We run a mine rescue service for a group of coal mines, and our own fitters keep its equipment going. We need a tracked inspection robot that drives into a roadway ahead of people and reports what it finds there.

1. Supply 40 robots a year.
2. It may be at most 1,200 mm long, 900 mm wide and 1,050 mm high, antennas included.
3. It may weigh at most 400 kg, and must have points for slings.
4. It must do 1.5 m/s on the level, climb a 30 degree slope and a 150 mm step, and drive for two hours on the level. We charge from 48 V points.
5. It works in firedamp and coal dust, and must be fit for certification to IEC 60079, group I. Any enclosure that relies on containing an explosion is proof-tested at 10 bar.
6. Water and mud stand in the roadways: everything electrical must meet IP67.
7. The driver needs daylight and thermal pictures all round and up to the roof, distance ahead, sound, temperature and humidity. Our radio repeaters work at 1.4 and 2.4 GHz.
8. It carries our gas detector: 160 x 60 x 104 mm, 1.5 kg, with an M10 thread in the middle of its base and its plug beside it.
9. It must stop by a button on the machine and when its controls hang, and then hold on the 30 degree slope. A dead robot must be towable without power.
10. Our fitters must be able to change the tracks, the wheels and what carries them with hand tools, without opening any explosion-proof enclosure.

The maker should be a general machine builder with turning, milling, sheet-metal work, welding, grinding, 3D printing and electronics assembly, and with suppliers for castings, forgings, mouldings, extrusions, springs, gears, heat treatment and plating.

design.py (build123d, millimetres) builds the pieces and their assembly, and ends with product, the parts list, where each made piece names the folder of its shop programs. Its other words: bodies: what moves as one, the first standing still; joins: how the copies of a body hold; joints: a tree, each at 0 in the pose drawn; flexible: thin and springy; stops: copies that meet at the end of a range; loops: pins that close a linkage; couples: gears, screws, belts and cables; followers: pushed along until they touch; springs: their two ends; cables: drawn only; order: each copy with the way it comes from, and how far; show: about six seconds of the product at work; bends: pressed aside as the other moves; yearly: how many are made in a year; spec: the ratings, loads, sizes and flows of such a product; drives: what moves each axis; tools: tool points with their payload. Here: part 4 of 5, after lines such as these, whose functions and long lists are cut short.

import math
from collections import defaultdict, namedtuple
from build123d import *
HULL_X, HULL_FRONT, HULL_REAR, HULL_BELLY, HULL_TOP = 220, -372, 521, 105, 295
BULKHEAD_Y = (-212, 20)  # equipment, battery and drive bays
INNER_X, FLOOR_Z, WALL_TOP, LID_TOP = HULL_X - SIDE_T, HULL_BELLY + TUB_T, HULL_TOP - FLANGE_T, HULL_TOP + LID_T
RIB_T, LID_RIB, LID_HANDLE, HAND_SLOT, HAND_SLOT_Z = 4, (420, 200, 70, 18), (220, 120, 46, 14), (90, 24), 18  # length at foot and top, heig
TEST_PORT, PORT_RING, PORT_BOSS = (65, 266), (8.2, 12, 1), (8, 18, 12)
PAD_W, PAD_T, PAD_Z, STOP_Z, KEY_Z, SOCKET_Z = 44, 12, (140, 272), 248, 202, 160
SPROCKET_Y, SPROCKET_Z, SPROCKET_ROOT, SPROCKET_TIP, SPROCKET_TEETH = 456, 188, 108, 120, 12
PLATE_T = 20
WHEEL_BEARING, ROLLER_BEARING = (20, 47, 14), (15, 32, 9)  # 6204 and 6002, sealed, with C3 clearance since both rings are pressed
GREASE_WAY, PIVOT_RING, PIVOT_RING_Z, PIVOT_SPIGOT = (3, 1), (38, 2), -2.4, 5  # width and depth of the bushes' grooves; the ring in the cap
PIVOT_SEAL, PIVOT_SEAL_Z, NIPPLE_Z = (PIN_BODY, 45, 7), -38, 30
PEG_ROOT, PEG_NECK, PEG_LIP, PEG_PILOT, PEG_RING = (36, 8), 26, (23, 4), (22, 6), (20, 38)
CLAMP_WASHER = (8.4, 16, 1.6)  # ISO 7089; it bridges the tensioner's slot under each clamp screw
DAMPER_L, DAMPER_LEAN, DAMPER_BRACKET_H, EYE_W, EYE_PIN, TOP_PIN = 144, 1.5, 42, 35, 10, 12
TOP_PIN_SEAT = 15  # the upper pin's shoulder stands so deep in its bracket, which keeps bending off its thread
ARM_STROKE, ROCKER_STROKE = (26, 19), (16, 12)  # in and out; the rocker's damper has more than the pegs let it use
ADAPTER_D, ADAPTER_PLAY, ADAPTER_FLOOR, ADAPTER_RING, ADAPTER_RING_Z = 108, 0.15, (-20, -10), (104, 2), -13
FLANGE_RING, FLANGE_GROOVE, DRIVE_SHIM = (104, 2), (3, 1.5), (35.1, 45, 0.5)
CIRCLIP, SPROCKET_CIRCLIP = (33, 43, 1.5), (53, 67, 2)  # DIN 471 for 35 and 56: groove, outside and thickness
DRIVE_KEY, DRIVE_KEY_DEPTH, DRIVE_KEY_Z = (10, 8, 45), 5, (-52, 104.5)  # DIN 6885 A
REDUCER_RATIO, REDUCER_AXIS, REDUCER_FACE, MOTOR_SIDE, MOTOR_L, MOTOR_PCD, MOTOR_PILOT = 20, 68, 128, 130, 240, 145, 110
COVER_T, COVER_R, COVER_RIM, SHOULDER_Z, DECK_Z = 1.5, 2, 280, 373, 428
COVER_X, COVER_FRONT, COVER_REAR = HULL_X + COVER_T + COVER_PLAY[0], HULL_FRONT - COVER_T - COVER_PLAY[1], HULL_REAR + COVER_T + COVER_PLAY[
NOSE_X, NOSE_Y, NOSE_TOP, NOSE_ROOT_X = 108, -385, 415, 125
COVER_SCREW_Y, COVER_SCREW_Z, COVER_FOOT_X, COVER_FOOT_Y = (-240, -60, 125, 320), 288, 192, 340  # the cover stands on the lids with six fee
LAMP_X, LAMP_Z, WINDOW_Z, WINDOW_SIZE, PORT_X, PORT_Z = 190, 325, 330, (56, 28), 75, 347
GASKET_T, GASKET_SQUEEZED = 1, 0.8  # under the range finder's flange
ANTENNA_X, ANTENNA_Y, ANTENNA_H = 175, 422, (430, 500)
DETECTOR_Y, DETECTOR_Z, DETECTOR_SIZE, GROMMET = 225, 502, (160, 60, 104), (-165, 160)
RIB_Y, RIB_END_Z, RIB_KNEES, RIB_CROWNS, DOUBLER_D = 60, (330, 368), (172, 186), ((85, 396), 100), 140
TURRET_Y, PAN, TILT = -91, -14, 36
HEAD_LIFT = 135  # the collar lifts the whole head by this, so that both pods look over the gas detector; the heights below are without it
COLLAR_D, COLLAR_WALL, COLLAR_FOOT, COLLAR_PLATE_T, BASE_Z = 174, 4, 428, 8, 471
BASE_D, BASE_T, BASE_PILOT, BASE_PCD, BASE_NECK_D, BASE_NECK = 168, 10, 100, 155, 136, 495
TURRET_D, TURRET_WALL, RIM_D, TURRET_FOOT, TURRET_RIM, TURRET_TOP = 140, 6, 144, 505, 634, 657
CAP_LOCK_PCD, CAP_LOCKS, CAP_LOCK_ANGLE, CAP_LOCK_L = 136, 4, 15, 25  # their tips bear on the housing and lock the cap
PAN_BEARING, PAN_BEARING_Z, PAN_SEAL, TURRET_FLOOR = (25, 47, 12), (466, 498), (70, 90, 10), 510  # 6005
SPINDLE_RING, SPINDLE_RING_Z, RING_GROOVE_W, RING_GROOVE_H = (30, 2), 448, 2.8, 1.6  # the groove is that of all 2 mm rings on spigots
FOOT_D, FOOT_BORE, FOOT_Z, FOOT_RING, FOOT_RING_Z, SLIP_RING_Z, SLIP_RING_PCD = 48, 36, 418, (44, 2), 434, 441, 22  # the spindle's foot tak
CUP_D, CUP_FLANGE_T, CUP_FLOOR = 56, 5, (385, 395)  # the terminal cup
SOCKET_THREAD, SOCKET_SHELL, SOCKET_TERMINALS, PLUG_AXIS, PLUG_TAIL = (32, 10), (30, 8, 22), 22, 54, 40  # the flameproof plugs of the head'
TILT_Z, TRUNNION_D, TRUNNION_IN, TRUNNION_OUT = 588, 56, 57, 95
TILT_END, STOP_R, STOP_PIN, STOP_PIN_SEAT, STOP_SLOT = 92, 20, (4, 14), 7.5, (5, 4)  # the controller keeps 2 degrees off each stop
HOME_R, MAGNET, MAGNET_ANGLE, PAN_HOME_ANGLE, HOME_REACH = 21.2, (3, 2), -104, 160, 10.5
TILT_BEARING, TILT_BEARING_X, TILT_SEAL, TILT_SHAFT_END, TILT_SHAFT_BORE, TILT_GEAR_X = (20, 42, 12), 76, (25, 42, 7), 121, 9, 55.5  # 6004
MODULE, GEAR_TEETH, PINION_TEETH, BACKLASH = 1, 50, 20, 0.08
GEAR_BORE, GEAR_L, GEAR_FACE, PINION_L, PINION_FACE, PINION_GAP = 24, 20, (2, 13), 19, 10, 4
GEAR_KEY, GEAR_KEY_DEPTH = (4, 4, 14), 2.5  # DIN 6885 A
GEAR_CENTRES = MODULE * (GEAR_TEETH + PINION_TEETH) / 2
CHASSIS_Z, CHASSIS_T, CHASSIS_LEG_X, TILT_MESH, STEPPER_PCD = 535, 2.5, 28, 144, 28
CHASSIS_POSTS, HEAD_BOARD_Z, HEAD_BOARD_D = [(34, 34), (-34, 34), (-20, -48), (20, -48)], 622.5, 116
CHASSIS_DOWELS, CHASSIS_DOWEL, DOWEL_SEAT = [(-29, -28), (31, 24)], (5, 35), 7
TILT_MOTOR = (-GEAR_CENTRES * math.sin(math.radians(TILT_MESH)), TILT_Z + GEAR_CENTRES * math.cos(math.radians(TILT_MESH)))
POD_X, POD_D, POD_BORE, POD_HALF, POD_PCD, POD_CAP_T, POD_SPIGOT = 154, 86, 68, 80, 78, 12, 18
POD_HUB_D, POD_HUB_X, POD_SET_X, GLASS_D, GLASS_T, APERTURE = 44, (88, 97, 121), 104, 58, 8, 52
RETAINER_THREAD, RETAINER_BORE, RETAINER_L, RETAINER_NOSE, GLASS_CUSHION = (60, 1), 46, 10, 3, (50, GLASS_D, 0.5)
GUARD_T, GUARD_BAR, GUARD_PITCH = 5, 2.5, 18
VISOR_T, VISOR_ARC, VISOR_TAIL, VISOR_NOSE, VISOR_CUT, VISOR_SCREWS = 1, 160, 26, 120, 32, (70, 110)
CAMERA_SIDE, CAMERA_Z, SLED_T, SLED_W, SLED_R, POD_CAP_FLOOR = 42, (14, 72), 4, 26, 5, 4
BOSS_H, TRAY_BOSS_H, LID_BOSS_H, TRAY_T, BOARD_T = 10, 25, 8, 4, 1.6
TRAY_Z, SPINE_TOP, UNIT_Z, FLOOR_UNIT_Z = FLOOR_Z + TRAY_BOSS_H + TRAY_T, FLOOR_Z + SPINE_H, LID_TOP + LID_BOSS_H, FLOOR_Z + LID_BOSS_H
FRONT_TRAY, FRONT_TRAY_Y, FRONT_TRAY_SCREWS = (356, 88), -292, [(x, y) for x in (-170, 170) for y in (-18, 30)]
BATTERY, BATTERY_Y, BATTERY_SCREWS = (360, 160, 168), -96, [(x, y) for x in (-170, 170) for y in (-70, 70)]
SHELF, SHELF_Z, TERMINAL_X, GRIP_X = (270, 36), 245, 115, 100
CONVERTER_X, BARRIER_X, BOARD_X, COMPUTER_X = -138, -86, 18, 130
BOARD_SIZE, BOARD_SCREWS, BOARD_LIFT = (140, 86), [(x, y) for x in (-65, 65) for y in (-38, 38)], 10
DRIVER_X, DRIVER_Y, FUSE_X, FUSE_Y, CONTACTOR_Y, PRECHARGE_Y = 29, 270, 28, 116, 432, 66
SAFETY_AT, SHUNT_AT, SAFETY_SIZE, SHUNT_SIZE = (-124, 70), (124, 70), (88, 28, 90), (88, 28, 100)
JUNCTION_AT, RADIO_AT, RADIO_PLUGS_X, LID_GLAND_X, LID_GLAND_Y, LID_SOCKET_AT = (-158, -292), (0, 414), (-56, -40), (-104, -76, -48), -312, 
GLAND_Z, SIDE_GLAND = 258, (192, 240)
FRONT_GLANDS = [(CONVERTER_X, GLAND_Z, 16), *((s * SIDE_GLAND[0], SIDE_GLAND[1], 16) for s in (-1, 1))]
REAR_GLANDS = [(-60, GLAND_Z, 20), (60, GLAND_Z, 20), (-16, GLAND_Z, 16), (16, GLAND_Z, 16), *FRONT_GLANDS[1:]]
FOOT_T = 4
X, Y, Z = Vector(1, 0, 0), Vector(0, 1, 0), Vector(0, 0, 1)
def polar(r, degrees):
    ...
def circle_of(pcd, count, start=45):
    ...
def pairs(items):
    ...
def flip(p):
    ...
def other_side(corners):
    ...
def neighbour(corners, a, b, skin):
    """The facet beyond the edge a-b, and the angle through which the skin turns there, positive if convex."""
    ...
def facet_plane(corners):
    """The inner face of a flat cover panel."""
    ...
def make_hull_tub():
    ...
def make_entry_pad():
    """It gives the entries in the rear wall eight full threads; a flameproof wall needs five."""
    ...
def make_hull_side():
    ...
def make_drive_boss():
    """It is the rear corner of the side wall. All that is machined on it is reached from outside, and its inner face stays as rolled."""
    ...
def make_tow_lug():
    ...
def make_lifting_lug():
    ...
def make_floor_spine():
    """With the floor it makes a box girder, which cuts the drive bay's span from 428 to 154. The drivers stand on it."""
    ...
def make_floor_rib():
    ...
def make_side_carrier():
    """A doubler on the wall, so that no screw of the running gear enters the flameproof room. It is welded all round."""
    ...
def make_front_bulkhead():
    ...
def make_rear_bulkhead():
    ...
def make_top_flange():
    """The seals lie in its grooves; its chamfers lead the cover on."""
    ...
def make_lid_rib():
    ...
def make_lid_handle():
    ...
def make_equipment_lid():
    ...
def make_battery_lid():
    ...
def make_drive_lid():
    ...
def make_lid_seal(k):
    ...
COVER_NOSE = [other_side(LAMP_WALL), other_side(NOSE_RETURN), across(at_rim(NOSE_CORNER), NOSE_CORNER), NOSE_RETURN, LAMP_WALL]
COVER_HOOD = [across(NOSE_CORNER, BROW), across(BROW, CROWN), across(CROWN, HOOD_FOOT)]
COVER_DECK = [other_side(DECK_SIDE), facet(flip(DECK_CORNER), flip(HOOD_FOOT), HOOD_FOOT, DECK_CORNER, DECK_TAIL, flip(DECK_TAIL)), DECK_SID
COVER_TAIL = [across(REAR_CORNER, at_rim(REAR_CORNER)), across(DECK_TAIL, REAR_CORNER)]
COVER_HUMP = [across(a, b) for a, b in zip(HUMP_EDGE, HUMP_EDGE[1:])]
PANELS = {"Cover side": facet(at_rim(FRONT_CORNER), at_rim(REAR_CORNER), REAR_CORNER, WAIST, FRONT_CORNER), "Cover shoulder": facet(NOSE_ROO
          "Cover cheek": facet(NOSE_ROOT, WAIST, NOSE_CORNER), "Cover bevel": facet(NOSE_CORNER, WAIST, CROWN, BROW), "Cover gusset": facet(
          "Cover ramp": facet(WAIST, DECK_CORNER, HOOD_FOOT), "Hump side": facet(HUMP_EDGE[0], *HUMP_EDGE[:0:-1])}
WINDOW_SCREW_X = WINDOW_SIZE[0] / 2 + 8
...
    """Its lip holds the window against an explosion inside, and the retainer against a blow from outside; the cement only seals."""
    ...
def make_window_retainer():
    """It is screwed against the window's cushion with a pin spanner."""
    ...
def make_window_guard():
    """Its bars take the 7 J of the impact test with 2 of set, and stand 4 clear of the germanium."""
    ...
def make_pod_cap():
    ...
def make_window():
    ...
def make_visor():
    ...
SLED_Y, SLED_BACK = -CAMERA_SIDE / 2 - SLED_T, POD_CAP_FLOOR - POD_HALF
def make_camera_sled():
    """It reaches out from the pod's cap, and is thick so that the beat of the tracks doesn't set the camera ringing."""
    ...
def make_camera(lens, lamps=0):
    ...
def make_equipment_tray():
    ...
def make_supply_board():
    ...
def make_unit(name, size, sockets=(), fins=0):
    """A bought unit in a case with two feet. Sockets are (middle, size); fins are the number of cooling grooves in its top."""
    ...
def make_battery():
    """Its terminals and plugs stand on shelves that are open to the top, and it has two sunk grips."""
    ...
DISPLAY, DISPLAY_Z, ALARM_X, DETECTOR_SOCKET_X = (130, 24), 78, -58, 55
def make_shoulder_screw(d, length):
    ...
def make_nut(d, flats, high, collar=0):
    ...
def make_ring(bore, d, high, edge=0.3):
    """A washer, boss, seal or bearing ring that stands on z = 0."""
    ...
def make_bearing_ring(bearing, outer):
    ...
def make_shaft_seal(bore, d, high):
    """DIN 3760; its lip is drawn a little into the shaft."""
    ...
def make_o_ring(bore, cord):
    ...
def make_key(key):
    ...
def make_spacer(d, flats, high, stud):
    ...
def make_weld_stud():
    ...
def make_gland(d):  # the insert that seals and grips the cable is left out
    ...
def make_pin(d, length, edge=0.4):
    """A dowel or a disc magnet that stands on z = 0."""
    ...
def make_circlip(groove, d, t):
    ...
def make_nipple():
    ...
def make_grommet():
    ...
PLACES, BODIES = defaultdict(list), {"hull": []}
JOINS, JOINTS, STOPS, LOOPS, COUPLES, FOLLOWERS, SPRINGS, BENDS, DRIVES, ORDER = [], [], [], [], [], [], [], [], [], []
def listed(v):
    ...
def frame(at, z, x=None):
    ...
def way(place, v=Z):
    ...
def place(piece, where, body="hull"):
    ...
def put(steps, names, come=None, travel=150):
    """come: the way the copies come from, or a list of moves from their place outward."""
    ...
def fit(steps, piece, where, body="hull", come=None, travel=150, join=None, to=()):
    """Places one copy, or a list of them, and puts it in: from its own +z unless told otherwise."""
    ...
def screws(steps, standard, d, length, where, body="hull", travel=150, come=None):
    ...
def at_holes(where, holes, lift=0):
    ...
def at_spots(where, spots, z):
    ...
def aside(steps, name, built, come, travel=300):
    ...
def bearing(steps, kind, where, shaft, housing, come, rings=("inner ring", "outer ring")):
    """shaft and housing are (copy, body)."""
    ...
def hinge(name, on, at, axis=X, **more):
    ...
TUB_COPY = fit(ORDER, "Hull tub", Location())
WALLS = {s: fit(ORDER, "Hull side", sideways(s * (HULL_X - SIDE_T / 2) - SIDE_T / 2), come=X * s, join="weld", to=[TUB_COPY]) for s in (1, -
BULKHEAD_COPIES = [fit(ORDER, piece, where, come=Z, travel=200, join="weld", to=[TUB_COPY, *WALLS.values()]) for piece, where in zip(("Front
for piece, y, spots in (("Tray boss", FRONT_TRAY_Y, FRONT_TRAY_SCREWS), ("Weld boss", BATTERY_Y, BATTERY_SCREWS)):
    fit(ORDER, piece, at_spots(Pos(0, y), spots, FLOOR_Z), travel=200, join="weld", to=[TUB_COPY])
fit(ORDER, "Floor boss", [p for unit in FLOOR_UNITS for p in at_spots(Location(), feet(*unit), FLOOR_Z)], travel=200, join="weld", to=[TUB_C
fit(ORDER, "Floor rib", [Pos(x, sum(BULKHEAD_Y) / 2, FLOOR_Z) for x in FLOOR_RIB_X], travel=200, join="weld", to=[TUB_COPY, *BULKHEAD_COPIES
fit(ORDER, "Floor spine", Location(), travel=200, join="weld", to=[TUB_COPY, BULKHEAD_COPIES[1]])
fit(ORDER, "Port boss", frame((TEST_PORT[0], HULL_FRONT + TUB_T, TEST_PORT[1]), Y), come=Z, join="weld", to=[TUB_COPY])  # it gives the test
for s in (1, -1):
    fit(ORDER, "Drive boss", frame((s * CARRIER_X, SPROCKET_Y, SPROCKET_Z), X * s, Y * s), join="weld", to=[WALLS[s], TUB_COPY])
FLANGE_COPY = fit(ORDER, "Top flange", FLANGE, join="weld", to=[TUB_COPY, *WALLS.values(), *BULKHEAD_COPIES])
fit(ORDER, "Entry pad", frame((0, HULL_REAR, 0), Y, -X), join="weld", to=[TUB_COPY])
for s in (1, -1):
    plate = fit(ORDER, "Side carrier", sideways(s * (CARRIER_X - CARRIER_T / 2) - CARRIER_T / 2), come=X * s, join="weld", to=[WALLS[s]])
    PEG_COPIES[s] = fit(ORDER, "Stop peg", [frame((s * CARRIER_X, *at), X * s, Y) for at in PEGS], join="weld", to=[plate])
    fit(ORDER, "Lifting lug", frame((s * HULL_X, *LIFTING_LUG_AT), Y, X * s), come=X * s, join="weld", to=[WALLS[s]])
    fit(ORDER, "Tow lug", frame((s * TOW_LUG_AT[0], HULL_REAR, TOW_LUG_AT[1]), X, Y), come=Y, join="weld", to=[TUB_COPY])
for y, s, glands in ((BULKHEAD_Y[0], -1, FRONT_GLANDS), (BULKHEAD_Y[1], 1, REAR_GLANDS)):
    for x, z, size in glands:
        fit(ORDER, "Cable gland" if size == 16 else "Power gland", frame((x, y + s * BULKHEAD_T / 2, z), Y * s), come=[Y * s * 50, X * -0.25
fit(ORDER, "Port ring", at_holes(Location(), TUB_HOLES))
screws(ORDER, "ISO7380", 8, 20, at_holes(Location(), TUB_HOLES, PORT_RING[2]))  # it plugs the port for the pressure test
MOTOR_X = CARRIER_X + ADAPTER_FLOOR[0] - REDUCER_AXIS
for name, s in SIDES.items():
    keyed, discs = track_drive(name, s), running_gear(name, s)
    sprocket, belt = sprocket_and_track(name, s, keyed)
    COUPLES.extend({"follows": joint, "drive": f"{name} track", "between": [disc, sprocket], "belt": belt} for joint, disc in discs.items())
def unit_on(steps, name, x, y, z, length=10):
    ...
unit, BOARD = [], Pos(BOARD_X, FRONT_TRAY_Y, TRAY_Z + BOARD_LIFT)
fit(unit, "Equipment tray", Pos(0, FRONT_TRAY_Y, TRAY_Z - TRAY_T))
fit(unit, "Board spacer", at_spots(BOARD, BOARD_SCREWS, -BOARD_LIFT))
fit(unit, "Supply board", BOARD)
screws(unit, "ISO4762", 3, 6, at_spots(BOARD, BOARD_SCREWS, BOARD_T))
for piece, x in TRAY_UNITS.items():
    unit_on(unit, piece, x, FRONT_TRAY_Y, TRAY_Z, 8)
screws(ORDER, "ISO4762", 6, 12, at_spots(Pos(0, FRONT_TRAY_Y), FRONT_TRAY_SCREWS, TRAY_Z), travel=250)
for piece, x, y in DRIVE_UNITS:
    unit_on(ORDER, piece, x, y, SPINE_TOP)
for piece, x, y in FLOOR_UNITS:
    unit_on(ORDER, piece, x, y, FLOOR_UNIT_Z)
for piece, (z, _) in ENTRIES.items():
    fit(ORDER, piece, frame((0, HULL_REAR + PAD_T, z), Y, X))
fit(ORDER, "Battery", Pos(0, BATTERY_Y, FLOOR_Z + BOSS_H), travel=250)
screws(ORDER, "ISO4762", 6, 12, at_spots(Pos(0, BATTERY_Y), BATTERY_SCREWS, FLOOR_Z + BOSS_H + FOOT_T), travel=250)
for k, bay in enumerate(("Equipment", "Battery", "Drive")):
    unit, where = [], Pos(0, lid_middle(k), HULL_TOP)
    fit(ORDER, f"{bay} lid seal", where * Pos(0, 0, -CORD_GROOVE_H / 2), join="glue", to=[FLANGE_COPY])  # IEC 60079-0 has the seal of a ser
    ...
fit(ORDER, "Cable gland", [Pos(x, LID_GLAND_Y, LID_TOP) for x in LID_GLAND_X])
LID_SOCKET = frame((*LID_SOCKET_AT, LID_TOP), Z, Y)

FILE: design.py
fit(ORDER, "Head socket", LID_SOCKET)
fit(ORDER, "Head plug", LID_SOCKET)
unit_on(ORDER, "Junction box", *JUNCTION_AT, UNIT_Z)
unit_on(ORDER, "Radio", *RADIO_AT, UNIT_Z)

# ---- Cover: TIG-welded at its open corners and ground flush
cover, SKIN_COPIES, HEAD = [], [], Pos(0, TURRET_Y, HEAD_LIFT) * Rot(0, 0, PAN)


def weld_in(piece, where, facets, come):
    """Fits a sheet of the cover, and welds it to each sheet that it meets."""
    met = [name for name, theirs in SKIN_COPIES if any(neighbour(f, a, b, others)[0] for ours, others in ((facets, theirs), (theirs, facets)) for f in ours for a, b in pairs(f))]
    SKIN_COPIES.append((fit(cover, piece, where, come=come, travel=300, join="weld", to=met), facets))
    return SKIN_COPIES[-1][0]


def weld_panels(piece):
    left = facet_plane(PANELS[piece])
    right = frame(flip(left.origin + left.z_dir * COVER_T), -flip(left.z_dir), flip(left.x_dir))
    return [weld_in(piece, Location(left), [PANELS[piece]], left.z_dir), weld_in(piece, right, [other_side(PANELS[piece])], flip(left.z_dir))]


DECK_COPY = weld_in("Cover deck", Location(), COVER_DECK, Z)
weld_in("Cover tail", Location(), COVER_TAIL, Y)
SIDE_COPIES = weld_panels("Cover side")
NOSE_COPY = weld_in("Cover nose", Location(), COVER_NOSE, -Y)
fit(cover, "Cover sill", Pos(0, 0, COVER_RIM - COVER_T), come=-Z, join="weld", to=[NOSE_COPY])
HOOD_COPY = weld_in("Cover hood", Location(), COVER_HOOD, Z)
for piece in ("Cover shoulder", "Cover cheek", "Cover ramp", "Cover gusset", "Cover bevel"):
    weld_panels(piece)
JOINS.extend([name, DECK_COPY, "weld"] for name in (weld_in("Cover hump", Location(), COVER_HUMP, Z), *weld_panels("Hump side")))
COLLAR_COPY = fit(cover, "Collar", HEAD * Pos(0, 0, COLLAR_FOOT - HEAD_LIFT), join="weld", to=[HOOD_COPY])
fit(cover, "Collar plate", HEAD * Pos(0, 0, BASE_Z - COLLAR_PLATE_T), join="weld", to=[COLLAR_COPY])
fit(cover, "Cover rib", [frame((0, TURRET_Y + s * RIB_Y + RIB_T / 2, 0), -Y, X) for s in (1, -1)], come=-Z, travel=200, join="weld", to=[COLLAR_COPY, *SIDE_COPIES])
for s, side in zip((1, -1), SIDE_COPIES):
    fit(cover, "Cover foot", frame((0, COVER_FOOT_Y, 0), -Y * s, X * s), come=-Z, travel=200, join="weld", to=[side])
DOUBLER = frame((0, DETECTOR_Y, DECK_Z - COVER_T), -Z)
fit(cover, "Deck doubler", DOUBLER, travel=200, join="weld", to=[DECK_COPY])
FINDER = frame((0, NOSE_Y + COVER_T, WINDOW_Z), -Y, X)
STUDS = [FINDER * Pos(s * WINDOW_SCREW_X, 0) * Rot(180, 0, 0) for s in (1, -1)]
FROM_INSIDE = [Y * 30, -Z * 150]
fit(cover, "Weld stud", STUDS, come=FROM_INSIDE, join="weld", to=[NOSE_COPY])
fit(cover, "Finder gasket", FINDER * Pos(0, 0, -(GASKET_T + GASKET_SQUEEZED) / 2), come=FROM_INSIDE)
fit(cover, "Range finder", FINDER * Pos(0, 0, -GASKET_SQUEEZED), come=FROM_INSIDE)
fit(cover, "Nut M3", [p * Pos(0, 0, GASKET_SQUEEZED + FOOT_T) for p in STUDS], come=FROM_INSIDE)
for s in (1, -1):
    where = frame((s * LAMP_X, COVER_FRONT, LAMP_Z), -Y, X)
    put(cover, [place("Lamp", where), place("Lamp lens", where)], -Y)
    fit(cover, "Thin nut M16", where * Pos(0, 0, -COVER_T) * Rot(180, 0, 0), come=FROM_INSIDE)
for s, piece, mast in ((-1, "Microphone", "Data antenna"), (1, "Climate probe", "Video antenna")):
    where = frame((s * PORT_X, NOSE_Y, PORT_Z), -Y, X)
    fit(cover, piece, where)
    fit(cover, "Thin nut M12", where * Pos(0, 0, -COVER_T) * Rot(180, 0, 0), come=FROM_INSIDE)
    fit(cover, mast, Pos(s * ANTENNA_X, ANTENNA_Y, DECK_Z))
    fit(cover, "Thin nut M16", frame((s * ANTENNA_X, ANTENNA_Y, DECK_Z - COVER_T), -Z), travel=200)
fit(cover, "Grommet", Pos(*GROMMET, DECK_Z), join="snap", to=[DECK_COPY])
fit(cover, "Detector post", Pos(0, DETECTOR_Y, DECK_Z))
DETECTOR = Pos(0, DETECTOR_Y, DETECTOR_Z)
put(cover, [place("Gas detector", DETECTOR), place("Detector display", DETECTOR), place("Detector alarm", DETECTOR * Pos(ALARM_X, 0))], Z)
screws(cover, "ISO4762", 10, 90, DOUBLER * Pos(0, 0, RIB_T), travel=300)
aside(ORDER, "cover", cover, Z)
for s in (1, -1):
    screws(ORDER, "ISO7380", 5, 10, [frame((s * COVER_X, y, COVER_SCREW_Z), X * s) for y in COVER_SCREW_Y], travel=220)

# ---- Camera head
head, housing, chassis, PORTS, CAMERAS = [], [], [], {}, {-1: "Thermal", 1: "Daylight"}
PODS = HEAD * Pos(0, 0, TILT_Z) * Rot(90 - TILT, 0, 0)
ACROSS, POD_UP, POD_WAY, SPINDLE = way(PODS, X), way(PODS, Y), way(PODS), HEAD * Rot(0, 0, 90)
TILT_AXIS = {s: frame(PODS.position, ACROSS * s, POD_UP) for s in (1, -1)}
BASE_COPY = fit(head, "Turret base", HEAD)
unit = []
SPINDLE_COPY = fit(unit, "Pan spindle", SPINDLE)
fit(unit, "Spindle seal", SPINDLE * Pos(0, 0, SPINDLE_RING_Z))
fit(unit, "Cup seal", SPINDLE * Pos(0, 0, FOOT_RING_Z), come=-Z)
aside(head, "pan spindle", unit, -Z)
screws(head, "ISO10642", 5, 16, at_holes(SPINDLE, SPINDLE_HOLES[:4]))
SLIP_RING = SPINDLE * Pos(0, 0, SLIP_RING_Z)
put(head, [place("Slip ring stator", SLIP_RING), place("Slip ring rotor", SLIP_RING, "pan")], -Z)
screws(head, "ISO4762", 3, 8, at_holes(SPINDLE, SPINDLE_HOLES[4:6], 3))
unit, CUP_SOCKET = [], frame((0, TURRET_Y, CUP_FLOOR[0] + HEAD_LIFT), -Z, X)
fit(unit, "Terminal cup", SPINDLE)
fit(unit, "Head socket", CUP_SOCKET)
aside(head, "terminal cup", unit, -Z)
screws(head, "ISO4762", 5, 12, at_holes(SPINDLE, CUP_HOLES))
fit(head, "Pan seal", HEAD * Pos(0, 0, BASE_NECK - PAN_SEAL[2]), join="press", to=[BASE_COPY])
BODY_COPY = fit(housing, "Turret body", HEAD, "pan")
TRUNNIONS = {s: fit(housing, "Trunnion", frame(PODS.position, ACROSS * s, Z), "pan", join="weld", to=[BODY_COPY]) for s in (1, -1)}
FLOOR_COPY = fit(housing, "Turret floor", HEAD, "pan", come=-Z, join="weld", to=[BODY_COPY])
fit(housing, "Chassis dowel", at_spots(HEAD, CHASSIS_DOWELS, TURRET_FLOOR - DOWEL_SEAT), "pan", join="press", to=[FLOOR_COPY])
for z, come in zip(PAN_BEARING_Z, (-Z, Z)):
    if come is Z:
        fit(housing, "Bearing spacer", HEAD * Pos(0, 0, PAN_BEARING_Z[0] + PAN_BEARING[2]))
    bearing(housing, "Pan bearing", HEAD * Pos(0, 0, z), (SPINDLE_COPY, "hull"), (FLOOR_COPY, "pan"), come)
aside(head, "turret housing", housing, Z)
fit(head, "Gear key", SPINDLE * Pos(GEAR_BORE / 2 - GEAR_KEY_DEPTH, 0, PAN_KEY_Z), come=[way(SPINDLE, X) * 10, Z * 150])


def head_gear(name, where, body, come):
    """Each gear carries the magnet for its home switch, and the tilt gear the stop pin."""
    steps = []
    gear = fit(steps, "Head gear", where, body)
    fit(steps, "Home magnet", at_holes(where, GEAR_HOLES[2:], -MAGNET[1]), body, join="glue", to=[gear])
    pins = fit(steps, "Stop pin", at_holes(where, GEAR_HOLES[1:2], -STOP_PIN_SEAT), body, join="press", to=[gear]) if name == "tilt" else []
    aside(head, f"{name} gear", steps, come)
    return gear, pins


PAN_GEAR, _ = head_gear("pan", SPINDLE * Pos(0, 0, TURRET_FLOOR), "hull", Z)
fit(head, "Spindle nut", HEAD * Pos(0, 0, PAN_NUT_Z))
fit(head, "Chassis spacer", at_spots(HEAD, CHASSIS_POSTS, TURRET_FLOOR), "pan")
fit(chassis, "Motor chassis", HEAD, "pan")
STEPPERS, PINIONS = {joint: HEAD * Location(face) for joint, face in STEPPER_FACES.items()}, {}
for joint, turn in (("tilt", 90 - TILT + 180 / PINION_TEETH), ("pan", 180 / PINION_TEETH)):
    where, body = STEPPERS[joint], f"{joint} pinion"
    motor = [place("Stepper", where, "pan"), place("Stepper shaft", where * Rot(0, 0, turn), body)]
    put(chassis, motor, -way(where))
    screws(chassis, "ISO4762", 3, 8, at_spots(where, STEPPER_SCREWS, CHASSIS_T), "pan")
    keyed = where * Rot(0, 0, turn) * Pos(0, 0, PINION_GAP)
    PINIONS[joint] = fit(chassis, "Head pinion", keyed, body)
    screws(chassis, "ISO4026", 4, 5, at_holes(keyed, PINION_HOLES[1:]), body)
    DRIVES.append({"joint": joint, "by": motor, "rated": 5, "peak": 8, "speed": 40})  # 0.045 N m at 1200 rpm and 0.07 when slow, x 71 x 2.5 x 0.65
for where in at_holes(HEAD, HOME_HOLES):
    fit(chassis, "Home switch", where, "pan")
aside(head, "motor chassis", chassis, Z)
fit(head, "Head board spacer", at_spots(HEAD, CHASSIS_POSTS, CHASSIS_TOP), "pan")
TILT_GEAR_AT = TILT_AXIS[-1] * Pos(0, 0, -TILT_GEAR_X)
TILT_GEAR, STOP_PINS = head_gear("tilt", TILT_GEAR_AT, "tilt", [-ACROSS * 3.5, POD_UP * 3, Z * 120])
unit = []
TILT_SHAFT = fit(unit, "Tilt shaft", TILT_AXIS[1], "tilt")
fit(unit, "Gear key", TILT_AXIS[1] * Pos(GEAR_BORE / 2 - GEAR_KEY_DEPTH, 0, TILT_KEY_Z), "tilt", come=POD_UP)
aside(head, "tilt shaft", unit, ACROSS)
screws(head, "ISO4026", 4, 5, at_holes(TILT_GEAR_AT, GEAR_HOLES[:1], 5 - GEAR_HOLES[0].depth), "tilt")
for s, band_name in CAMERAS.items():
    axis, pod, pod_steps = TILT_AXIS[s], PODS * Pos(s * POD_X, 0), []
    fit(head, "Flame bush", axis, "pan", join="press", to=[TRUNNIONS[s]])
    bearing(head, "Tilt bearing", axis * Pos(0, 0, TILT_BEARING_X), (TILT_SHAFT, "tilt"), (TRUNNIONS[s], "pan"), way(axis))
    fit(head, "Tilt seal", axis * Pos(0, 0, TRUNNION_OUT - TILT_SEAL[2]), "pan", join="press", to=[TRUNNIONS[s]])
    facing = pod * Rot(0, 90 + 90 * s, 0)
    tube = fit(pod_steps, "Pod tube", facing, "tilt")
    fit(pod_steps, "Pod hub", axis, "tilt", come=-way(axis), join="weld", to=[tube])
    PORTS[s], unit = frame((facing * Pos(POD_PORT.at)).position, way(facing, -POD_PORT.way), POD_WAY), []
    if s > 0:
        put(unit, [place(piece, PORTS[s], "tilt") for piece in ("Spot lamp", "Spot lens")])
        fit(unit, "Thin nut M10", PORTS[s], "tilt", come=-way(PORTS[s]))
        aside(pod_steps, "spot lamp", unit, way(PORTS[s]))
    else:
        fit(pod_steps, "Blanking plug", PORTS[s], "tilt")
    front, rear, unit = pod * Pos(0, 0, POD_HALF), pod * Pos(0, 0, -POD_HALF) * Rot(0, 180, 0), []
    bezel = fit(unit, "Pod bezel", front, "tilt")
    fit(unit, f"{band_name} window", front * Pos(0, 0, GLASS_Z - GLASS_T), "tilt", come=-POD_WAY, join="glue", to=[bezel])  # cemented, as flameproof windows are
    fit(unit, "Window cushion", front * Pos(0, 0, RETAINER_Z), "tilt", come=-POD_WAY)
    fit(unit, "Window retainer", front, "tilt", come=-POD_WAY)
    fit(unit, "Pod seal", front * Pos(0, 0, POD_RING_Z), "tilt", come=-POD_WAY)
    aside(pod_steps, f"{band_name.lower()} bezel", unit, POD_WAY)
    unit = []
    fit(unit, "Pod cap", rear, "tilt")
    fit(unit, "Pod seal", rear * Pos(0, 0, POD_RING_Z), "tilt", come=POD_WAY)
    fit(unit, "Camera sled", pod, "tilt")
    screws(unit, "ISO4762", 4, 10, at_holes(rear, POD_CAP_HOLES[4:], SLED_T), "tilt", travel=200)
    fit(unit, f"{band_name} camera", pod, "tilt", come=POD_UP)
    screws(unit, "ISO4762", 3, 10, [pod * frame((0, SLED_Y, z), -Y) for z in CAMERA_SCREWS], "tilt")
    aside(pod_steps, f"{band_name.lower()} camera", unit, -POD_WAY)
    guard = GUARD_T if band_name == "Thermal" else 0
    if guard:
        fit(pod_steps, "Window guard", front * Pos(0, 0, POD_CAP_T), "tilt")
    for end, lift in ((front, guard), (rear, 0)):
        screws(pod_steps, "ISO4762", 4, 20 + lift, at_holes(end, POD_END_HOLES, lift), "tilt")
    fit(pod_steps, "Visor", pod, "tilt", come=[POD_UP, POD_WAY * 150])
    for where in at_holes(front, POD_BEZEL_HOLES[4:], VISOR_T):
        screws(pod_steps, "ISO7380", 3, 6, where, "tilt")
    aside(head, f"{band_name.lower()} pod", pod_steps, way(axis))
    screws(head, "ISO4026", 6, 12, at_holes(axis, POD_HUB_HOLES, -1), "tilt")
fit(head, "Head board", HEAD * Pos(0, 0, HEAD_BOARD_Z), "pan")
screws(head, "ISO4762", 4, 8, at_spots(HEAD, CHASSIS_POSTS, HEAD_BOARD_Z + BOARD_T), "pan")
unit = []
fit(unit, "Turret cap", HEAD, "pan")
fit(unit, "Cap seal", HEAD * Pos(0, 0, TURRET_RIM - CAP_GROOVE_W / 2), "pan", come=-Z)
aside(head, "turret cap", unit, Z)
screws(head, "ISO7380", 4, CAP_LOCK_L, at_spots(HEAD, CAP_SCREWS, TURRET_RIM + CAP_LOCK_L), "pan")
fit(head, "Head plug", CUP_SOCKET)  # its lead is drawn up through the collar for this
aside(ORDER, "camera head", head, Z)

screws(ORDER, "ISO4762", 6, 20, at_holes(HEAD, TURRET_BASE_HOLES[:6]), travel=300)
hinge("pan", "hull", (0, TURRET_Y, TURRET_FOOT + HEAD_LIFT), Z)
hinge("tilt", "pan", PODS.position, -ACROSS, range=[-TILT_END - TILT, TILT_END - TILT])
STOPS.extend({"joint": "tilt", "at": s * TILT_END - TILT, "between": [*STOP_PINS, TRUNNIONS[1]]} for s in (-1, 1))
hinge("pan pinion", "pan", STEPPERS["pan"].position, Z)
hinge("tilt pinion", "pan", STEPPERS["tilt"].position, -ACROSS)
COUPLES += [{"follows": "pan pinion", "drive": "pan", "ratio": GEAR_TEETH / PINION_TEETH, "between": [PINIONS["pan"], PAN_GEAR]},
            {"follows": "tilt pinion", "drive": "tilt", "ratio": -GEAR_TEETH / PINION_TEETH, "between": [PINIONS["tilt"], TILT_GEAR]}]


# ================================================================ Cables
# 48 V, 150 A and 300 A peak: battery > fuse 200 A > contactor (35 mm2) > both servo drivers (16 mm2 each), and back through the minus block.
# The precharge relay and its 47 ohm lie across the contactor; the supply board closes it 2 s earlier, and reads the contactor's mirror contact.
# The battery's 1920 Wh give 2.2 h at 1.8 m/s on the level (850 W). Its charger stops at 95 %, which leaves room for what braking downhill returns.
# The shunt regulator lies on the drivers' side of the contactor. Above 57 V it takes what the battery can't: 3.2 kW, against 2.1 kW on a slope of 20 degrees and 560 J of motion.
# The key switch and the charging socket go to the battery's protection board; with the key off, both of its outputs are dead.
# 24 V, 6 A: battery > fused converter > supply board > computer, stop loop and, through the slip ring, the head board: 2 A for its cameras and 2 A for its motors.
# 12 V, 2.5 A: supply board > safety barrier, by a plug that no 24 V lead fits, inside the flameproof bay. Only its intrinsically safe circuits (blue) lie outside: 1.3 A and Ethernet > radio;
# 1.3 A and RS-485 > junction box > lamps, range finder, microphone, climate probe and gas detector. Each of these is certified Ex ib I for that supply, and is IP67 with its lead.
# Track motors, 75 A and 150 A peak: three cores of 10 mm2 and an encoder cable each, from their own driver; the drivers hang on the computer's CAN bus.
# Track brakes, 24 V 0.8 A: each driver's brake output > a contact of its own in the safety relay > its own motor's brake. Nothing else feeds them.
# Stop loop: the button's two contacts, the regulator's thermostat and the supply board's watchdog are in series with the coils of safety relay, contactor and the relay for the head's motors.
# As it opens, the safety relay takes 24 V off both STO inputs of each driver and breaks both brake circuits, whatever the drivers' link still holds; the cameras stay on.
# The safety relay's break contact is in series with the mirror contact, so that a welded contact in either bars the next start. Towing needs no current: the sprockets are unscrewed.
# Head: the head board drives both steppers, reads their encoders and home switches, and feeds both cameras 12 V through the hollow tilt shaft. The daylight camera switches the spot lamp.
# The steppers need no brakes: the pods are balanced on the tilt axis, and without current each motor's detent holds 2 N m at its joint.
# The head's lead has 14 cores and a flameproof plug at each end, for the sockets on the equipment lid and under the terminal cup. Its loop lets the head be lifted out and unplugged.
# Ethernet: computer > safety barrier > radio, and computer > slip ring > head board > both cameras. RS-485: computer > head board, and > safety barrier > sensors.
# The leads to the cover, to the equipment lid and in the terminal cup have slack, so that each can be lifted and unplugged; they are drawn without it
CABLES = []


def cable(d, colour, *stations, where=Location(), body="hull"):
    """Each station is (x, y, z, heading), with the name of its body after it if that differs."""
    through = [[p[4] if len(p) > 4 else body, listed((where * Pos(*p[:3])).position), listed(way(where, Vector(p[3]).normalized()))] for p in stations]
    CABLES.append({"d": d, "finish": f"{colour} rubber", "through": through})


def through_gland(k, gland, heading):
    """The two mouths of a gland in bulkhead k."""
    ends = [(gland[0], BULKHEAD_Y[k] + v, gland[1], heading) for v in ((-30, 8), (-8, 32))[k]]
    return ends if heading.Y > 0 else ends[::-1]


def through_lid(x):
    return [(x, LID_GLAND_Y, z, Z) for z in (HULL_TOP - 2, LID_TOP + 27)]


BATTERY_FRONT, BATTERY_REAR = (BATTERY_Y + s * (BATTERY[1] / 2 - SHELF[1] + 12) for s in (-1, 1))
BLOCK_TOP, STUD_TOP, DRIVER_TOP, PRECHARGE_TOP = (SPINE_TOP + high for high in (42, 72, 90, 30))
PLUG_Z, BOARD_PLUG_Z, CONVERTER_TOP, BARRIER_TOP = SPROCKET_Z + 75, TRAY_Z + BOARD_LIFT + BOARD_T, TRAY_Z + 84, TRAY_Z + 100
for colour, s, gland in zip(("red", "black"), (-1, 1), REAR_GLANDS):
    cable(11, colour, (s * TERMINAL_X, BATTERY_Y + (BATTERY[1] - SHELF[1]) / 2, GLAND_Z, -X * s), *through_gland(1, gland, Y), (s * FUSE_X, FUSE_Y - 13, BLOCK_TOP, -Z))
cable(11, "red", (-FUSE_X, FUSE_Y + 13, BLOCK_TOP, Z), (-6, 185, 252, Y), (-6, 395, 252, Y), (-14, CONTACTOR_Y, STUD_TOP, -Z))
cable(3, "red", (-FUSE_X + 13, FUSE_Y + 13, BLOCK_TOP, Z), (-8, 95, 204, -Y), (-8, PRECHARGE_Y, PRECHARGE_TOP, -Z))
cable(3, "red", (8, PRECHARGE_Y + 12, PRECHARGE_TOP - 8, Y), (0, FUSE_Y - 25, PRECHARGE_TOP - 8, Y), (0, FUSE_Y + 28, PRECHARGE_TOP - 8, Y), (12, DRIVER_Y - 95, PRECHARGE_TOP, Y))
SOCKET_BACK, SWITCH_BACK = HULL_REAR + PAD_T - 16, HULL_REAR + PAD_T - 34
for s in (1, -1):
    cable(8, "red", (14, CONTACTOR_Y, STUD_TOP + 4, -Y), (s * (DRIVER_X - 12), DRIVER_Y + 95, STUD_TOP, -Y))
    cable(8, "black", (FUSE_X + s * 5, FUSE_Y + 13, BLOCK_TOP + 4, Y), (s * (DRIVER_X - 12), DRIVER_Y - 95, BLOCK_TOP + 12, Y))
    plugs = sorted(((s * MOTOR_X + x, SPROCKET_Y - REDUCER_FACE + z + PLUG_REACH, cores) for (x, z), cores in zip(MOTOR_PLUGS, (3, 1))), key=lambda p: abs(p[0]))
    for (x, y, cores), end in zip(plugs, (268, 312)):
        for u, w in circle_of(7.6, 3, 90) if cores > 1 else [(0, 0)]:
            cable(6.5, "orange" if cores > 1 else "green", (x + u, y, PLUG_Z + w, Y), (s * (DRIVER_X + 15), end + s * u, PLUG_Z - 2 + w, -X * s))
cable(4, "white", (0, SWITCH_BACK, KEY_Z, -Y), (20, 478, 225, Z), (20, 478, 245, Z), (6, 435, 282, -Y), (6, 190, 282, -Y), *through_gland(1, REAR_GLANDS[3], -Y), (REAR_GLANDS[3][0], BATTERY_REAR, GLAND_Z, -Y))
cable(6, "black", (0, SOCKET_BACK, SOCKET_Z + 2, -Y), (8, 474, 205, Z), (8, 474, 235, Z), (6, 430, 272, -Y), (6, 190, 272, -Y), *through_gland(1, REAR_GLANDS[2], -Y), (REAR_GLANDS[2][0], BATTERY_REAR, GLAND_Z, -Y))
cable(6, "black", (CONVERTER_X, BATTERY_FRONT, GLAND_Z, -Y), *through_gland(0, FRONT_GLANDS[0], -Y), (CONVERTER_X, FRONT_TRAY_Y + 18, CONVERTER_TOP, -Z))
BOARD_PLUGS = {"24 V in": (-58, -6), "computer": (52, -16), "signals": (52, 16), "stop loop": (-40, 35), "barrier": (-30, -33), "head": (14, 35)}
COMPUTER_FACE = COMPUTER_X - 36


def at_plug(name, heading=Z):
    return BOARD_X + BOARD_PLUGS[name][0], FRONT_TRAY_Y + BOARD_PLUGS[name][1], BOARD_PLUG_Z, heading


cable(5, "red", (CONVERTER_X, FRONT_TRAY_Y - 6, CONVERTER_TOP, Z), (BARRIER_X - 25, FRONT_TRAY_Y - 6, 250, X), (BARRIER_X + 22, FRONT_TRAY_Y - 6, 250, X), at_plug("24 V in", -Z))
for name, y in (("computer", -24), ("signals", 24)):
    cable(5, "grey", at_plug(name), (COMPUTER_FACE, FRONT_TRAY_Y + y, TRAY_Z + 45, X))
SAFETY_TOP, SAFETY_END, SHUNT_END = FLOOR_UNIT_Z + SAFETY_SIZE[2], SAFETY_AT[0] + SAFETY_SIZE[0] / 2, SHUNT_AT[0] - SHUNT_SIZE[0] / 2
BRAKE_X, BRAKE_Y = {s: s * MOTOR_X + BRAKE_PLUG[0] for s in (1, -1)}, SPROCKET_Y - REDUCER_FACE + BRAKE_PLUG[1] - PLUG_REACH


def at_safety(x, heading=Z):
    return SAFETY_AT[0] + x, SAFETY_AT[1], SAFETY_TOP, heading


cable(6, "yellow", at_plug("stop loop"), (-70, -285, 262, -X), (-160, -288, 256, -X), *through_gland(0, FRONT_GLANDS[1], Y), *through_gland(1, REAR_GLANDS[4], Y), (-174, 72, 234, (1, 0, -0.6)), at_safety(-36, -Z))
cable(6, "yellow", (SAFETY_END, SAFETY_AT[1] - 6, 196, X), (-22, PRECHARGE_Y - 6, PRECHARGE_TOP, -Z))
cable(4, "yellow", (SAFETY_END, SAFETY_AT[1] - 8, 204, X), (0, 50, 204, X), (SHUNT_END, SHUNT_AT[1] - 8, 204, X))
cable(5, "yellow", at_safety(20), (-88, 80, 256, (1, 1, 0.6)), (-DRIVER_X - 15, 150, 260, Y), (-DRIVER_X - 15, 190, DRIVER_TOP, -Z))
cable(5, "yellow", at_safety(36), (-60, 64, 228, X), (30, 60, 228, X), (68, 100, 232, Y), (DRIVER_X + 15, 165, 256, Y), (DRIVER_X + 15, 190, DRIVER_TOP, -Z))
cable(4, "brown", at_safety(-20), (BRAKE_X[-1] + 6, 66, 246, Z), (BRAKE_X[-1], BRAKE_Y, PLUG_Z, Y))
cable(4, "brown", at_safety(4), (-95, 58, 236, X), (80, 56, 236, X), (BRAKE_X[1], BRAKE_Y, PLUG_Z, Y))
for colour, z in (("red", 212), ("black", 202)):
    cable(6, colour, (SHUNT_END, SHUNT_AT[1] + 6, z, -X), (60, 100, z, Y), (DRIVER_X + 15, DRIVER_Y - 95, z, Y))
cable(6, "yellow", (-22, PRECHARGE_Y + 6, PRECHARGE_TOP, Z), (-67, 118, 215, Y), (-67, 400, 225, Y), (0, SWITCH_BACK, STOP_Z, Y))
cable(4, "yellow", (-4, SWITCH_BACK, STOP_Z - 4, -Y), (-22, 475, 215, -Z), (-16, CONTACTOR_Y + 23, 185, -Y))
cable(6, "violet", (COMPUTER_X + 32, FRONT_TRAY_Y + 10, 230, X), *through_gland(0, FRONT_GLANDS[2], Y), *through_gland(1, REAR_GLANDS[5], Y), (166, 76, 244, -X), (90, 78, 266, -X), (DRIVER_X, 140, 264, Y), (DRIVER_X, 195, DRIVER_TOP, -Z))
cable(5, "violet", (DRIVER_X, 225, DRIVER_TOP, Z), (0, 225, 263, -X), (-DRIVER_X, 225, DRIVER_TOP, -Z))
cable(5, "red", at_plug("barrier"), (BARRIER_X + 24, FRONT_TRAY_Y - 30, TRAY_Z + 55, -X))
cable(4, "grey", (COMPUTER_FACE, FRONT_TRAY_Y + 24, TRAY_Z + 80, -X), (BARRIER_X + 24, FRONT_TRAY_Y + 6, TRAY_Z + 80, -X))
cable(6, "blue", (BARRIER_X - 16, LID_GLAND_Y, BARRIER_TOP, Z), *through_lid(LID_GLAND_X[0]), (-124, LID_GLAND_Y, 366, -X), (-146, LID_GLAND_Y, UNIT_Z + 34, -Z))
for x, start, lane, d in zip(LID_GLAND_X[1:], (0, 16), RADIO_PLUGS_X, (6, 4)):
    cable(d, "blue", (BARRIER_X + start, LID_GLAND_Y, BARRIER_TOP, Z), *through_lid(x), (lane, -255, 381, Y), (lane, RADIO_AT[1] - 24, 381, Y), (lane, RADIO_AT[1], UNIT_Z + 48, -Z))
for start, colour, side in ((at_plug("head"), "black", -5), ((COMPUTER_FACE, FRONT_TRAY_Y - 24, TRAY_Z + 80, -X), "grey", 5)):
    cable(5, colour, start, (LID_SOCKET_AT[0] + side, LID_SOCKET_AT[1], LID_TOP - SOCKET_TERMINALS, Z))
LEAD_Z, CUP_PLUG_Z = 366, CUP_FLOOR[0] + HEAD_LIFT - PLUG_AXIS  # the lead's loop lies over the lid's handles and under the cover's ribs
cable(9, "black", (LID_SOCKET_AT[0], LID_SOCKET_AT[1] + PLUG_TAIL, LID_TOP + PLUG_AXIS, Y), (4, -150, LEAD_Z, Y), (4, -20, LEAD_Z, Y), (36, 13, LEAD_Z, X), (68, -20, LEAD_Z, -Y), (68, TURRET_Y, CUP_PLUG_Z - 31, Z), (PLUG_TAIL, TURRET_Y, CUP_PLUG_Z, -X))
cable(6, "black", (0, 0, CUP_FLOOR[0] + SOCKET_TERMINALS, Z), (0, 0, SLIP_RING_Z - 3, Z), where=HEAD)
for s in (1, -1):
    cable(5, "black", (s * 77, RADIO_AT[1] + 24, UNIT_Z + 22, X * s), (s * ANTENNA_X, ANTENNA_Y, DECK_Z - 16, Z))
BOX_FRONT, BOX_Z = JUNCTION_AT[1] - 31, UNIT_Z + 16
cable(4, "blue", (JUNCTION_AT[0] - 26, BOX_FRONT, BOX_Z, -Y), (-LAMP_X, COVER_FRONT + 12, LAMP_Z, -Y))
cable(4, "blue", (JUNCTION_AT[0] - 14, BOX_FRONT, BOX_Z + 10, -Y), (-PORT_X - 25, -354, PORT_Z, X), (-PORT_X, NOSE_Y + 14, PORT_Z, -Y))
for k, (x, y, z) in enumerate(((0, NOSE_Y + COVER_T + GASKET_SQUEEZED + 15, WINDOW_Z), (PORT_X, NOSE_Y + 14, PORT_Z), (LAMP_X, COVER_FRONT + 12, LAMP_Z))):
    cable(4, "blue", (JUNCTION_AT[0] + 12 + 8 * k, BOX_FRONT, BOX_Z, -Y), (-105, -349 + 6 * k, BOX_Z, X), (x - 30, -349 + 6 * k, z, X), (x, y, z, -Y))
cable(7, "#d8d8d2", (-140, JUNCTION_AT[1] + 31, BOX_Z, Y), (-140, TURRET_Y + RIB_Y, BOX_Z, Y), (GROMMET[0], GROMMET[1] - 85, 352, Y), (*GROMMET, DECK_Z - 8, Z), (*GROMMET, DECK_Z + 2, Z), (GROMMET[0] + 23, GROMMET[1] + 3, DECK_Z + 25, (1, 0.15, 0)),
      (-40, 196, DECK_Z + 8, (1, 0, 0)), (20, 190, DECK_Z + 14, (1, 0.3, 0.4)), (DETECTOR_SOCKET_X, DETECTOR_Y, DETECTOR_Z - 10, Z))
HEAD_PLUGS = {"slip ring": (-34, 14), "pan motor": (6, -38), "tilt motor": (-35, -20), "pan home": (-27, 25), "tilt home": (22, -9), "daylight": (40, 0), "thermal": (-40, 0)}  # the last two on top
UNDER_BOARD = HEAD_BOARD_Z
cable(4, "black", (0, 0, SLIP_RING_Z + 42, Z), (0, 0, 540, Z), (-14, 5, 558, -X), (-22, 7, 559, (-1, 0.4, 0.2)), (-34, 16, 585, Z), (*HEAD_PLUGS["slip ring"], UNDER_BOARD, Z), where=HEAD, body="pan")
cable(2, "black", (*tuple(HOME_HOLES[0].at + Z * 10), Z), (-22, 16, 554, Y), (*HEAD_PLUGS["pan home"], 570, Z), (*HEAD_PLUGS["pan home"], UNDER_BOARD, Z), where=HEAD, body="pan")
cable(2, "black", (*tuple(HOME_HOLES[1].at - X * 10), -X), (10, -20, 592, Z), (*HEAD_PLUGS["tilt home"], UNDER_BOARD, Z), where=HEAD, body="pan")
cable(3, "black", (-8, GEAR_CENTRES - 17.5, 603, -Y), (-4, -14, 606, -Y), (*HEAD_PLUGS["pan motor"], UNDER_BOARD, Z), where=HEAD, body="pan")
cable(3, "black", (-36, TILT_MOTOR[0], TILT_MOTOR[1] + 17.5, Z), (*HEAD_PLUGS["tilt motor"], UNDER_BOARD, Z), where=HEAD, body="pan")
for s, name in CAMERAS.items():
    up, ahead = Vector(0, *polar(1, 90 - TILT)), Vector(0, *polar(1, 180 - TILT))
    at = lambda x, lift=0, forward=0: tuple(Vector(s * x, 0, TILT_Z) + up * lift + ahead * forward)
    cable(3, "grey", (*HEAD_PLUGS[name.lower()], HEAD_BOARD_Z + BOARD_T, Z, "pan"), (s * 23, 2, 646, -X * s, "pan"), (s * 5, 4, 626, -Z, "pan"), (*at(5, 12), -up), (*at(17), X * s), (*at(POD_HUB_X[2] + 18), X * s),
          (*at(POD_X - 2, 0, CAMERA_Z[0] - 2), ahead), where=HEAD, body="tilt")
cable(2, "grey", (0, 0, -SPOT_STEM, -Z), (CAMERA_Z[0] - 2, 0, 4 - POD_D / 2, X), where=PORTS[1], body="tilt")


def copies(piece, shape):
    return [where * shape for where in PLACES[piece]]


if __name__ == "__main__":
    assembly = Compound(children=[
        *copies("Hull tub", make_hull_tub()),  # Hull tub
        *copies("Hull side", make_hull_side()),  # Hull side
        *copies("Front bulkhead", make_front_bulkhead()),  # Front bulkhead
        *copies("Rear bulkhead", make_rear_bulkhead()),  # Rear bulkhead
        *copies("Top flange", make_top_flange()),  # Top flange
        *copies("Side carrier", make_side_carrier()),  # Side carrier
        *copies("Stop peg", make_stop_peg()),  # Stop peg
        *copies("Entry pad", make_entry_pad()),  # Entry pad
        *copies("Drive boss", make_drive_boss()),  # Drive boss
        *copies("Floor spine", make_floor_spine()),  # Floor spine
        *copies("Floor rib", make_floor_rib()),  # Floor rib
        *copies("Tow lug", make_tow_lug()),  # Tow lug
        *copies("Lifting lug", make_lifting_lug()),  # Lifting lug
        *copies("Equipment lid", make_equipment_lid()),  # Equipment lid
        *copies("Battery lid", make_battery_lid()),  # Battery lid
        *copies("Drive lid", make_drive_lid()),  # Drive lid
        *copies("Lid rib", make_lid_rib()),  # Lid rib
        *copies("Lid handle", make_lid_handle()),  # Lid handle
        *copies("Cover deck", make_cover_deck()),  # Cover deck
        *copies("Cover tail", make_cover_tail()),  # Cover tail
        *copies("Cover nose", make_cover_nose()),  # Cover nose
        *copies("Cover sill", make_cover_sill()),  # Cover sill
        *copies("Cover hood", make_cover_hood()),  # Cover hood
        *copies("Cover hump", make_cover_hump()),  # Cover hump
        *copies("Cover side", make_cover_side()),  # Cover side
        *copies("Cover shoulder", make_cover_shoulder()),  # Cover shoulder
        *copies("Cover cheek", make_cover_cheek()),  # Cover cheek
        *copies("Cover bevel", make_cover_bevel()),  # Cover bevel
        *copies("Cover gusset", make_cover_gusset()),  # Cover gusset
        *copies("Cover ramp", make_cover_ramp()),  # Cover ramp
        *copies("Hump side", make_hump_side()),  # Hump side
        *copies("Collar", make_collar()),  # Collar
        *copies("Collar plate", make_collar_plate()),  # Collar plate
        *copies("Cover rib", make_cover_rib()),  # Cover rib
        *copies("Cover foot", make_cover_foot()),  # Cover foot
        *copies("Deck doubler", make_deck_doubler()),  # Deck doubler
        *copies("Detector post", make_detector_post()),  # Detector post
        *copies("Road wheel", make_road_wheel()),  # Road wheel
        *copies("Front wheel", make_road_wheel()),  # Front wheel
        *copies("Idler wheel", make_idler_wheel()),  # Idler wheel
        *copies("Return roller", make_return_roller()),  # Return roller
        *copies("Hub cap", make_hub_cap()),  # Hub cap
        *copies("Bright hub cap", make_hub_cap()),  # Bright hub cap
        *copies("Roller cap", make_roller_cap()),  # Roller cap
        *copies("Wheel axle", make_wheel_axle()),  # Wheel axle
        *copies("Roller axle", make_roller_axle()),  # Roller axle
        *copies("Wheel hub", make_wheel_hub()),  # Wheel hub
        *copies("Pivot hub", make_pivot_hub()),  # Pivot hub
        *copies("Pivot cap", make_pivot_cap()),  # Pivot cap
        *copies("Pivot bush", make_pivot_bush()),  # Pivot bush
        *copies("Pivot pin", make_pivot_pin()),  # Pivot pin
        *copies("Pin washer", make_pin_washer()),  # Pin washer
        *copies("Swing arm", make_swing_arm()),  # Swing arm
        *copies("Right rocker", make_right_rocker()),  # Right rocker
        *copies("Left rocker", make_left_rocker()),  # Left rocker
        *copies("Idler slide", make_idler_slide()),  # Idler slide
        *copies("Damper bracket", make_damper_bracket()),  # Damper bracket
        *copies("Roller bracket", make_roller_bracket()),  # Roller bracket
        *copies("Roller post", make_roller_post()),  # Roller post
        *copies("Clevis", make_clevis()),  # Clevis
        *copies("Spring seat", make_spring_seat()),  # Spring seat
        *copies("Spring", make_spring()),  # Spring
        *copies("Rocker spring", make_rocker_spring()),  # Rocker spring
        *copies("Sprocket", make_sprocket()),  # Sprocket
        *copies("Sprocket hub", make_sprocket_hub()),  # Sprocket hub
        *copies("Drive shaft", make_drive_shaft()),  # Drive shaft

        *copies("Reducer adapter", make_reducer_adapter()),  # Reducer adapter
        *copies("Cartridge", make_cartridge()),  # Cartridge
        *copies("Seal cover", make_seal_cover()),  # Seal cover
        *copies("Turret base", make_turret_base()),  # Turret base
        *copies("Pan spindle", make_pan_spindle()),  # Pan spindle
        *copies("Terminal cup", make_terminal_cup()),  # Terminal cup
        *copies("Bearing spacer", make_bearing_spacer()),  # Bearing spacer
        *copies("Turret floor", make_turret_floor()),  # Turret floor
        *copies("Turret body", make_turret_body()),  # Turret body
        *copies("Turret cap", make_turret_cap()),  # Turret cap
        *copies("Trunnion", make_trunnion()),  # Trunnion
        *copies("Flame bush", make_flame_bush()),  # Flame bush
        *copies("Tilt shaft", make_tilt_shaft()),  # Tilt shaft
        *copies("Head gear", make_head_gear()),  # Head gear
        *copies("Head pinion", make_head_pinion()),  # Head pinion
        *copies("Motor chassis", make_motor_chassis()),  # Motor chassis
        *copies("Head board", make_head_board()),  # Head board
        *copies("Pod tube", make_pod_tube()),  # Pod tube
        *copies("Pod hub", make_pod_hub()),  # Pod hub
        *copies("Pod bezel", make_pod_bezel()),  # Pod bezel
        *copies("Window retainer", make_window_retainer()),  # Window retainer
        *copies("Window guard", make_window_guard()),  # Window guard
        *copies("Pod cap", make_pod_cap()),  # Pod cap
        *copies("Visor", make_visor()),  # Visor
        *copies("Camera sled", make_camera_sled()),  # Camera sled
        *copies("Equipment tray", make_equipment_tray()),  # Equipment tray
        *copies("Supply board", make_supply_board()),  # Supply board
        *copies("Track", make_track()),  # Track
        *copies("Reducer housing", make_reducer_housing()),  # Reducer housing
        *copies("Reducer output", make_reducer_output()),  # Reducer output
        *copies("Reducer input", make_reducer_input()),  # Reducer input
        *copies("Drive motor", make_drive_motor()),  # Drive motor
        *copies("Drive rotor", make_drive_rotor()),  # Drive rotor
        *copies("Drive bearing cone", make_bearing_cone()),  # Drive bearing cone
        *copies("Drive bearing cup", make_bearing_cup()),  # Drive bearing cup
        *copies("Wheel bearing inner ring", make_bearing_ring(WHEEL_BEARING, False)),  # Wheel bearing inner ring
        *copies("Wheel bearing outer ring", make_bearing_ring(WHEEL_BEARING, True)),  # Wheel bearing outer ring
        *copies("Roller bearing inner ring", make_bearing_ring(ROLLER_BEARING, False)),  # Roller bearing inner ring
        *copies("Roller bearing outer ring", make_bearing_ring(ROLLER_BEARING, True)),  # Roller bearing outer ring
        *copies("Pan bearing inner ring", make_bearing_ring(PAN_BEARING, False)),  # Pan bearing inner ring
        *copies("Pan bearing outer ring", make_bearing_ring(PAN_BEARING, True)),  # Pan bearing outer ring
        *copies("Tilt bearing inner ring", make_bearing_ring(TILT_BEARING, False)),  # Tilt bearing inner ring
        *copies("Tilt bearing outer ring", make_bearing_ring(TILT_BEARING, True)),  # Tilt bearing outer ring
        *copies("Drive seal", make_shaft_seal(*DRIVE_SEAL)),  # Drive seal
        *copies("Pan seal", make_shaft_seal(*PAN_SEAL)),  # Pan seal
        *copies("Tilt seal", make_shaft_seal(*TILT_SEAL)),  # Tilt seal
        *copies("Pivot seal", make_shaft_seal(*PIVOT_SEAL)),  # Pivot seal
        *copies("Grease nipple", make_nipple()),  # Grease nipple
        *copies("Equipment lid seal", make_lid_seal(0)),  # Equipment lid seal
        *copies("Battery lid seal", make_lid_seal(1)),  # Battery lid seal
        *copies("Drive lid seal", make_lid_seal(2)),  # Drive lid seal
        *copies("Spigot seal", make_o_ring(*COVER_RING)),  # Spigot seal
        *copies("Pod seal", make_o_ring(*POD_RING)),  # Pod seal
        *copies("Flange seal", make_o_ring(*FLANGE_RING)),  # Flange seal
        *copies("Spindle seal", make_o_ring(*SPINDLE_RING)),  # Spindle seal
        *copies("Adapter seal", make_o_ring(*ADAPTER_RING)),  # Adapter seal
        *copies("Cup seal", make_o_ring(*FOOT_RING)),  # Cup seal
        *copies("Pivot cap seal", make_o_ring(*PIVOT_RING)),  # Pivot cap seal
        *copies("Drive shim", make_ring(*DRIVE_SHIM, 0.1)),  # Drive shim
        *copies("Drive circlip", make_circlip(*CIRCLIP)),  # Drive circlip
        *copies("Sprocket circlip", make_circlip(*SPROCKET_CIRCLIP)),  # Sprocket circlip
        *copies("Port ring", make_ring(*PORT_RING, 0.1)),  # Port ring
        *copies("Cap seal", make_o_ring(126, 3)),  # Cap seal
        *copies("Drive key", make_key(DRIVE_KEY)),  # Drive key
        *copies("Gear key", make_key(GEAR_KEY)),  # Gear key
        *copies("Chassis dowel", make_pin(*CHASSIS_DOWEL)),  # Chassis dowel
        *copies("Stop pin", make_pin(*STOP_PIN)),  # Stop pin
        *copies("Home magnet", make_pin(*MAGNET, 0.1)),  # Home magnet
        *copies("Arm damper body", make_damper_body(ARM_STROKE)),  # Arm damper body
        *copies("Arm damper rod", make_damper_rod()),  # Arm damper rod
        *copies("Rocker damper body", make_damper_body(ROCKER_STROKE)),  # Rocker damper body
        *copies("Rocker damper rod", make_damper_rod()),  # Rocker damper rod
        *copies("Buffer", make_buffer()),  # Buffer
        *copies("Stop ring", make_ring(PEG_RING[0] - 0.6, PEG_RING[1], PLATE_T, 1)),  # Stop ring
        *copies("Lower damper pin", make_shoulder_screw(EYE_PIN, EYE_W)),  # Lower damper pin
        *copies("Upper damper pin", make_shoulder_screw(TOP_PIN, EYE_W + TOP_PIN_SEAT)),  # Upper damper pin
        *copies("Lock nut M8", make_nut(8, 13, 6.8, 2.4)),  # Lock nut M8
        *copies("Nut M8", make_nut(8, 13, 6.8)),  # Nut M8
        *copies("Washer M8", make_ring(*CLAMP_WASHER, 0.1)),  # Washer M8
        *copies("Nut M3", make_nut(3, 5.5, 2.4)),  # Nut M3
        *copies("Thin nut M16", make_nut(16, 24, 8)),  # Thin nut M16
        *copies("Thin nut M12", make_nut(12, 18, 6)),  # Thin nut M12
        *copies("Thin nut M10", make_nut(10, 16, 5)),  # Thin nut M10
        *copies("Spindle nut", make_ring(20, 32, 6)),  # Spindle nut
        *copies("Weld boss", make_ring(6, 14, BOSS_H)),  # Weld boss
        *copies("Tray boss", make_ring(6, 14, TRAY_BOSS_H)),  # Tray boss
        *copies("Lid boss", make_ring(4, 10, LID_BOSS_H)),  # Lid boss
        *copies("Floor boss", make_ring(4, 14, LID_BOSS_H)),  # Floor boss
        *copies("Port boss", make_ring(*PORT_BOSS)),  # Port boss
        *copies("Weld stud", make_weld_stud()),  # Weld stud
        *copies("Board spacer", make_spacer(3, 5.5, BOARD_LIFT, 5)),  # Board spacer
        *copies("Chassis spacer", make_spacer(4, 7, CHASSIS_Z - TURRET_FLOOR, 6)),  # Chassis spacer
        *copies("Head board spacer", make_spacer(4, 7, HEAD_BOARD_Z - CHASSIS_TOP, 8)),  # Head board spacer
        *copies("Cable gland", make_gland(16)),  # Cable gland
        *copies("Power gland", make_gland(20)),  # Power gland
        *copies("Head socket", make_head_socket()),  # Head socket
        *copies("Head plug", make_head_plug()),  # Head plug
        *copies("Grommet", make_grommet()),  # Grommet
        *copies("Stepper", make_stepper()),  # Stepper
        *copies("Stepper shaft", make_stepper_shaft()),  # Stepper shaft
        *copies("Home switch", make_home_switch()),  # Home switch
        *copies("Slip ring stator", make_slip_ring_stator()),  # Slip ring stator
        *copies("Slip ring rotor", make_slip_ring_rotor()),  # Slip ring rotor
        *copies("Daylight window", make_window()),  # Daylight window
        *copies("Thermal window", make_window()),  # Thermal window
        *copies("Window cushion", make_ring(*GLASS_CUSHION, 0.1)),  # Window cushion
        *copies("Daylight camera", make_camera(CAMERA_SIDE, 8)),  # Daylight camera
        *copies("Thermal camera", make_camera(36)),  # Thermal camera
        *copies("Battery", make_battery()),  # Battery
        *copies("Converter", make_unit("Converter", (44, 86, CONVERTER_TOP - TRAY_Z))),  # Converter
        *copies("Safety barrier", make_unit("Safety barrier", (48, 86, BARRIER_TOP - TRAY_Z))),  # Safety barrier
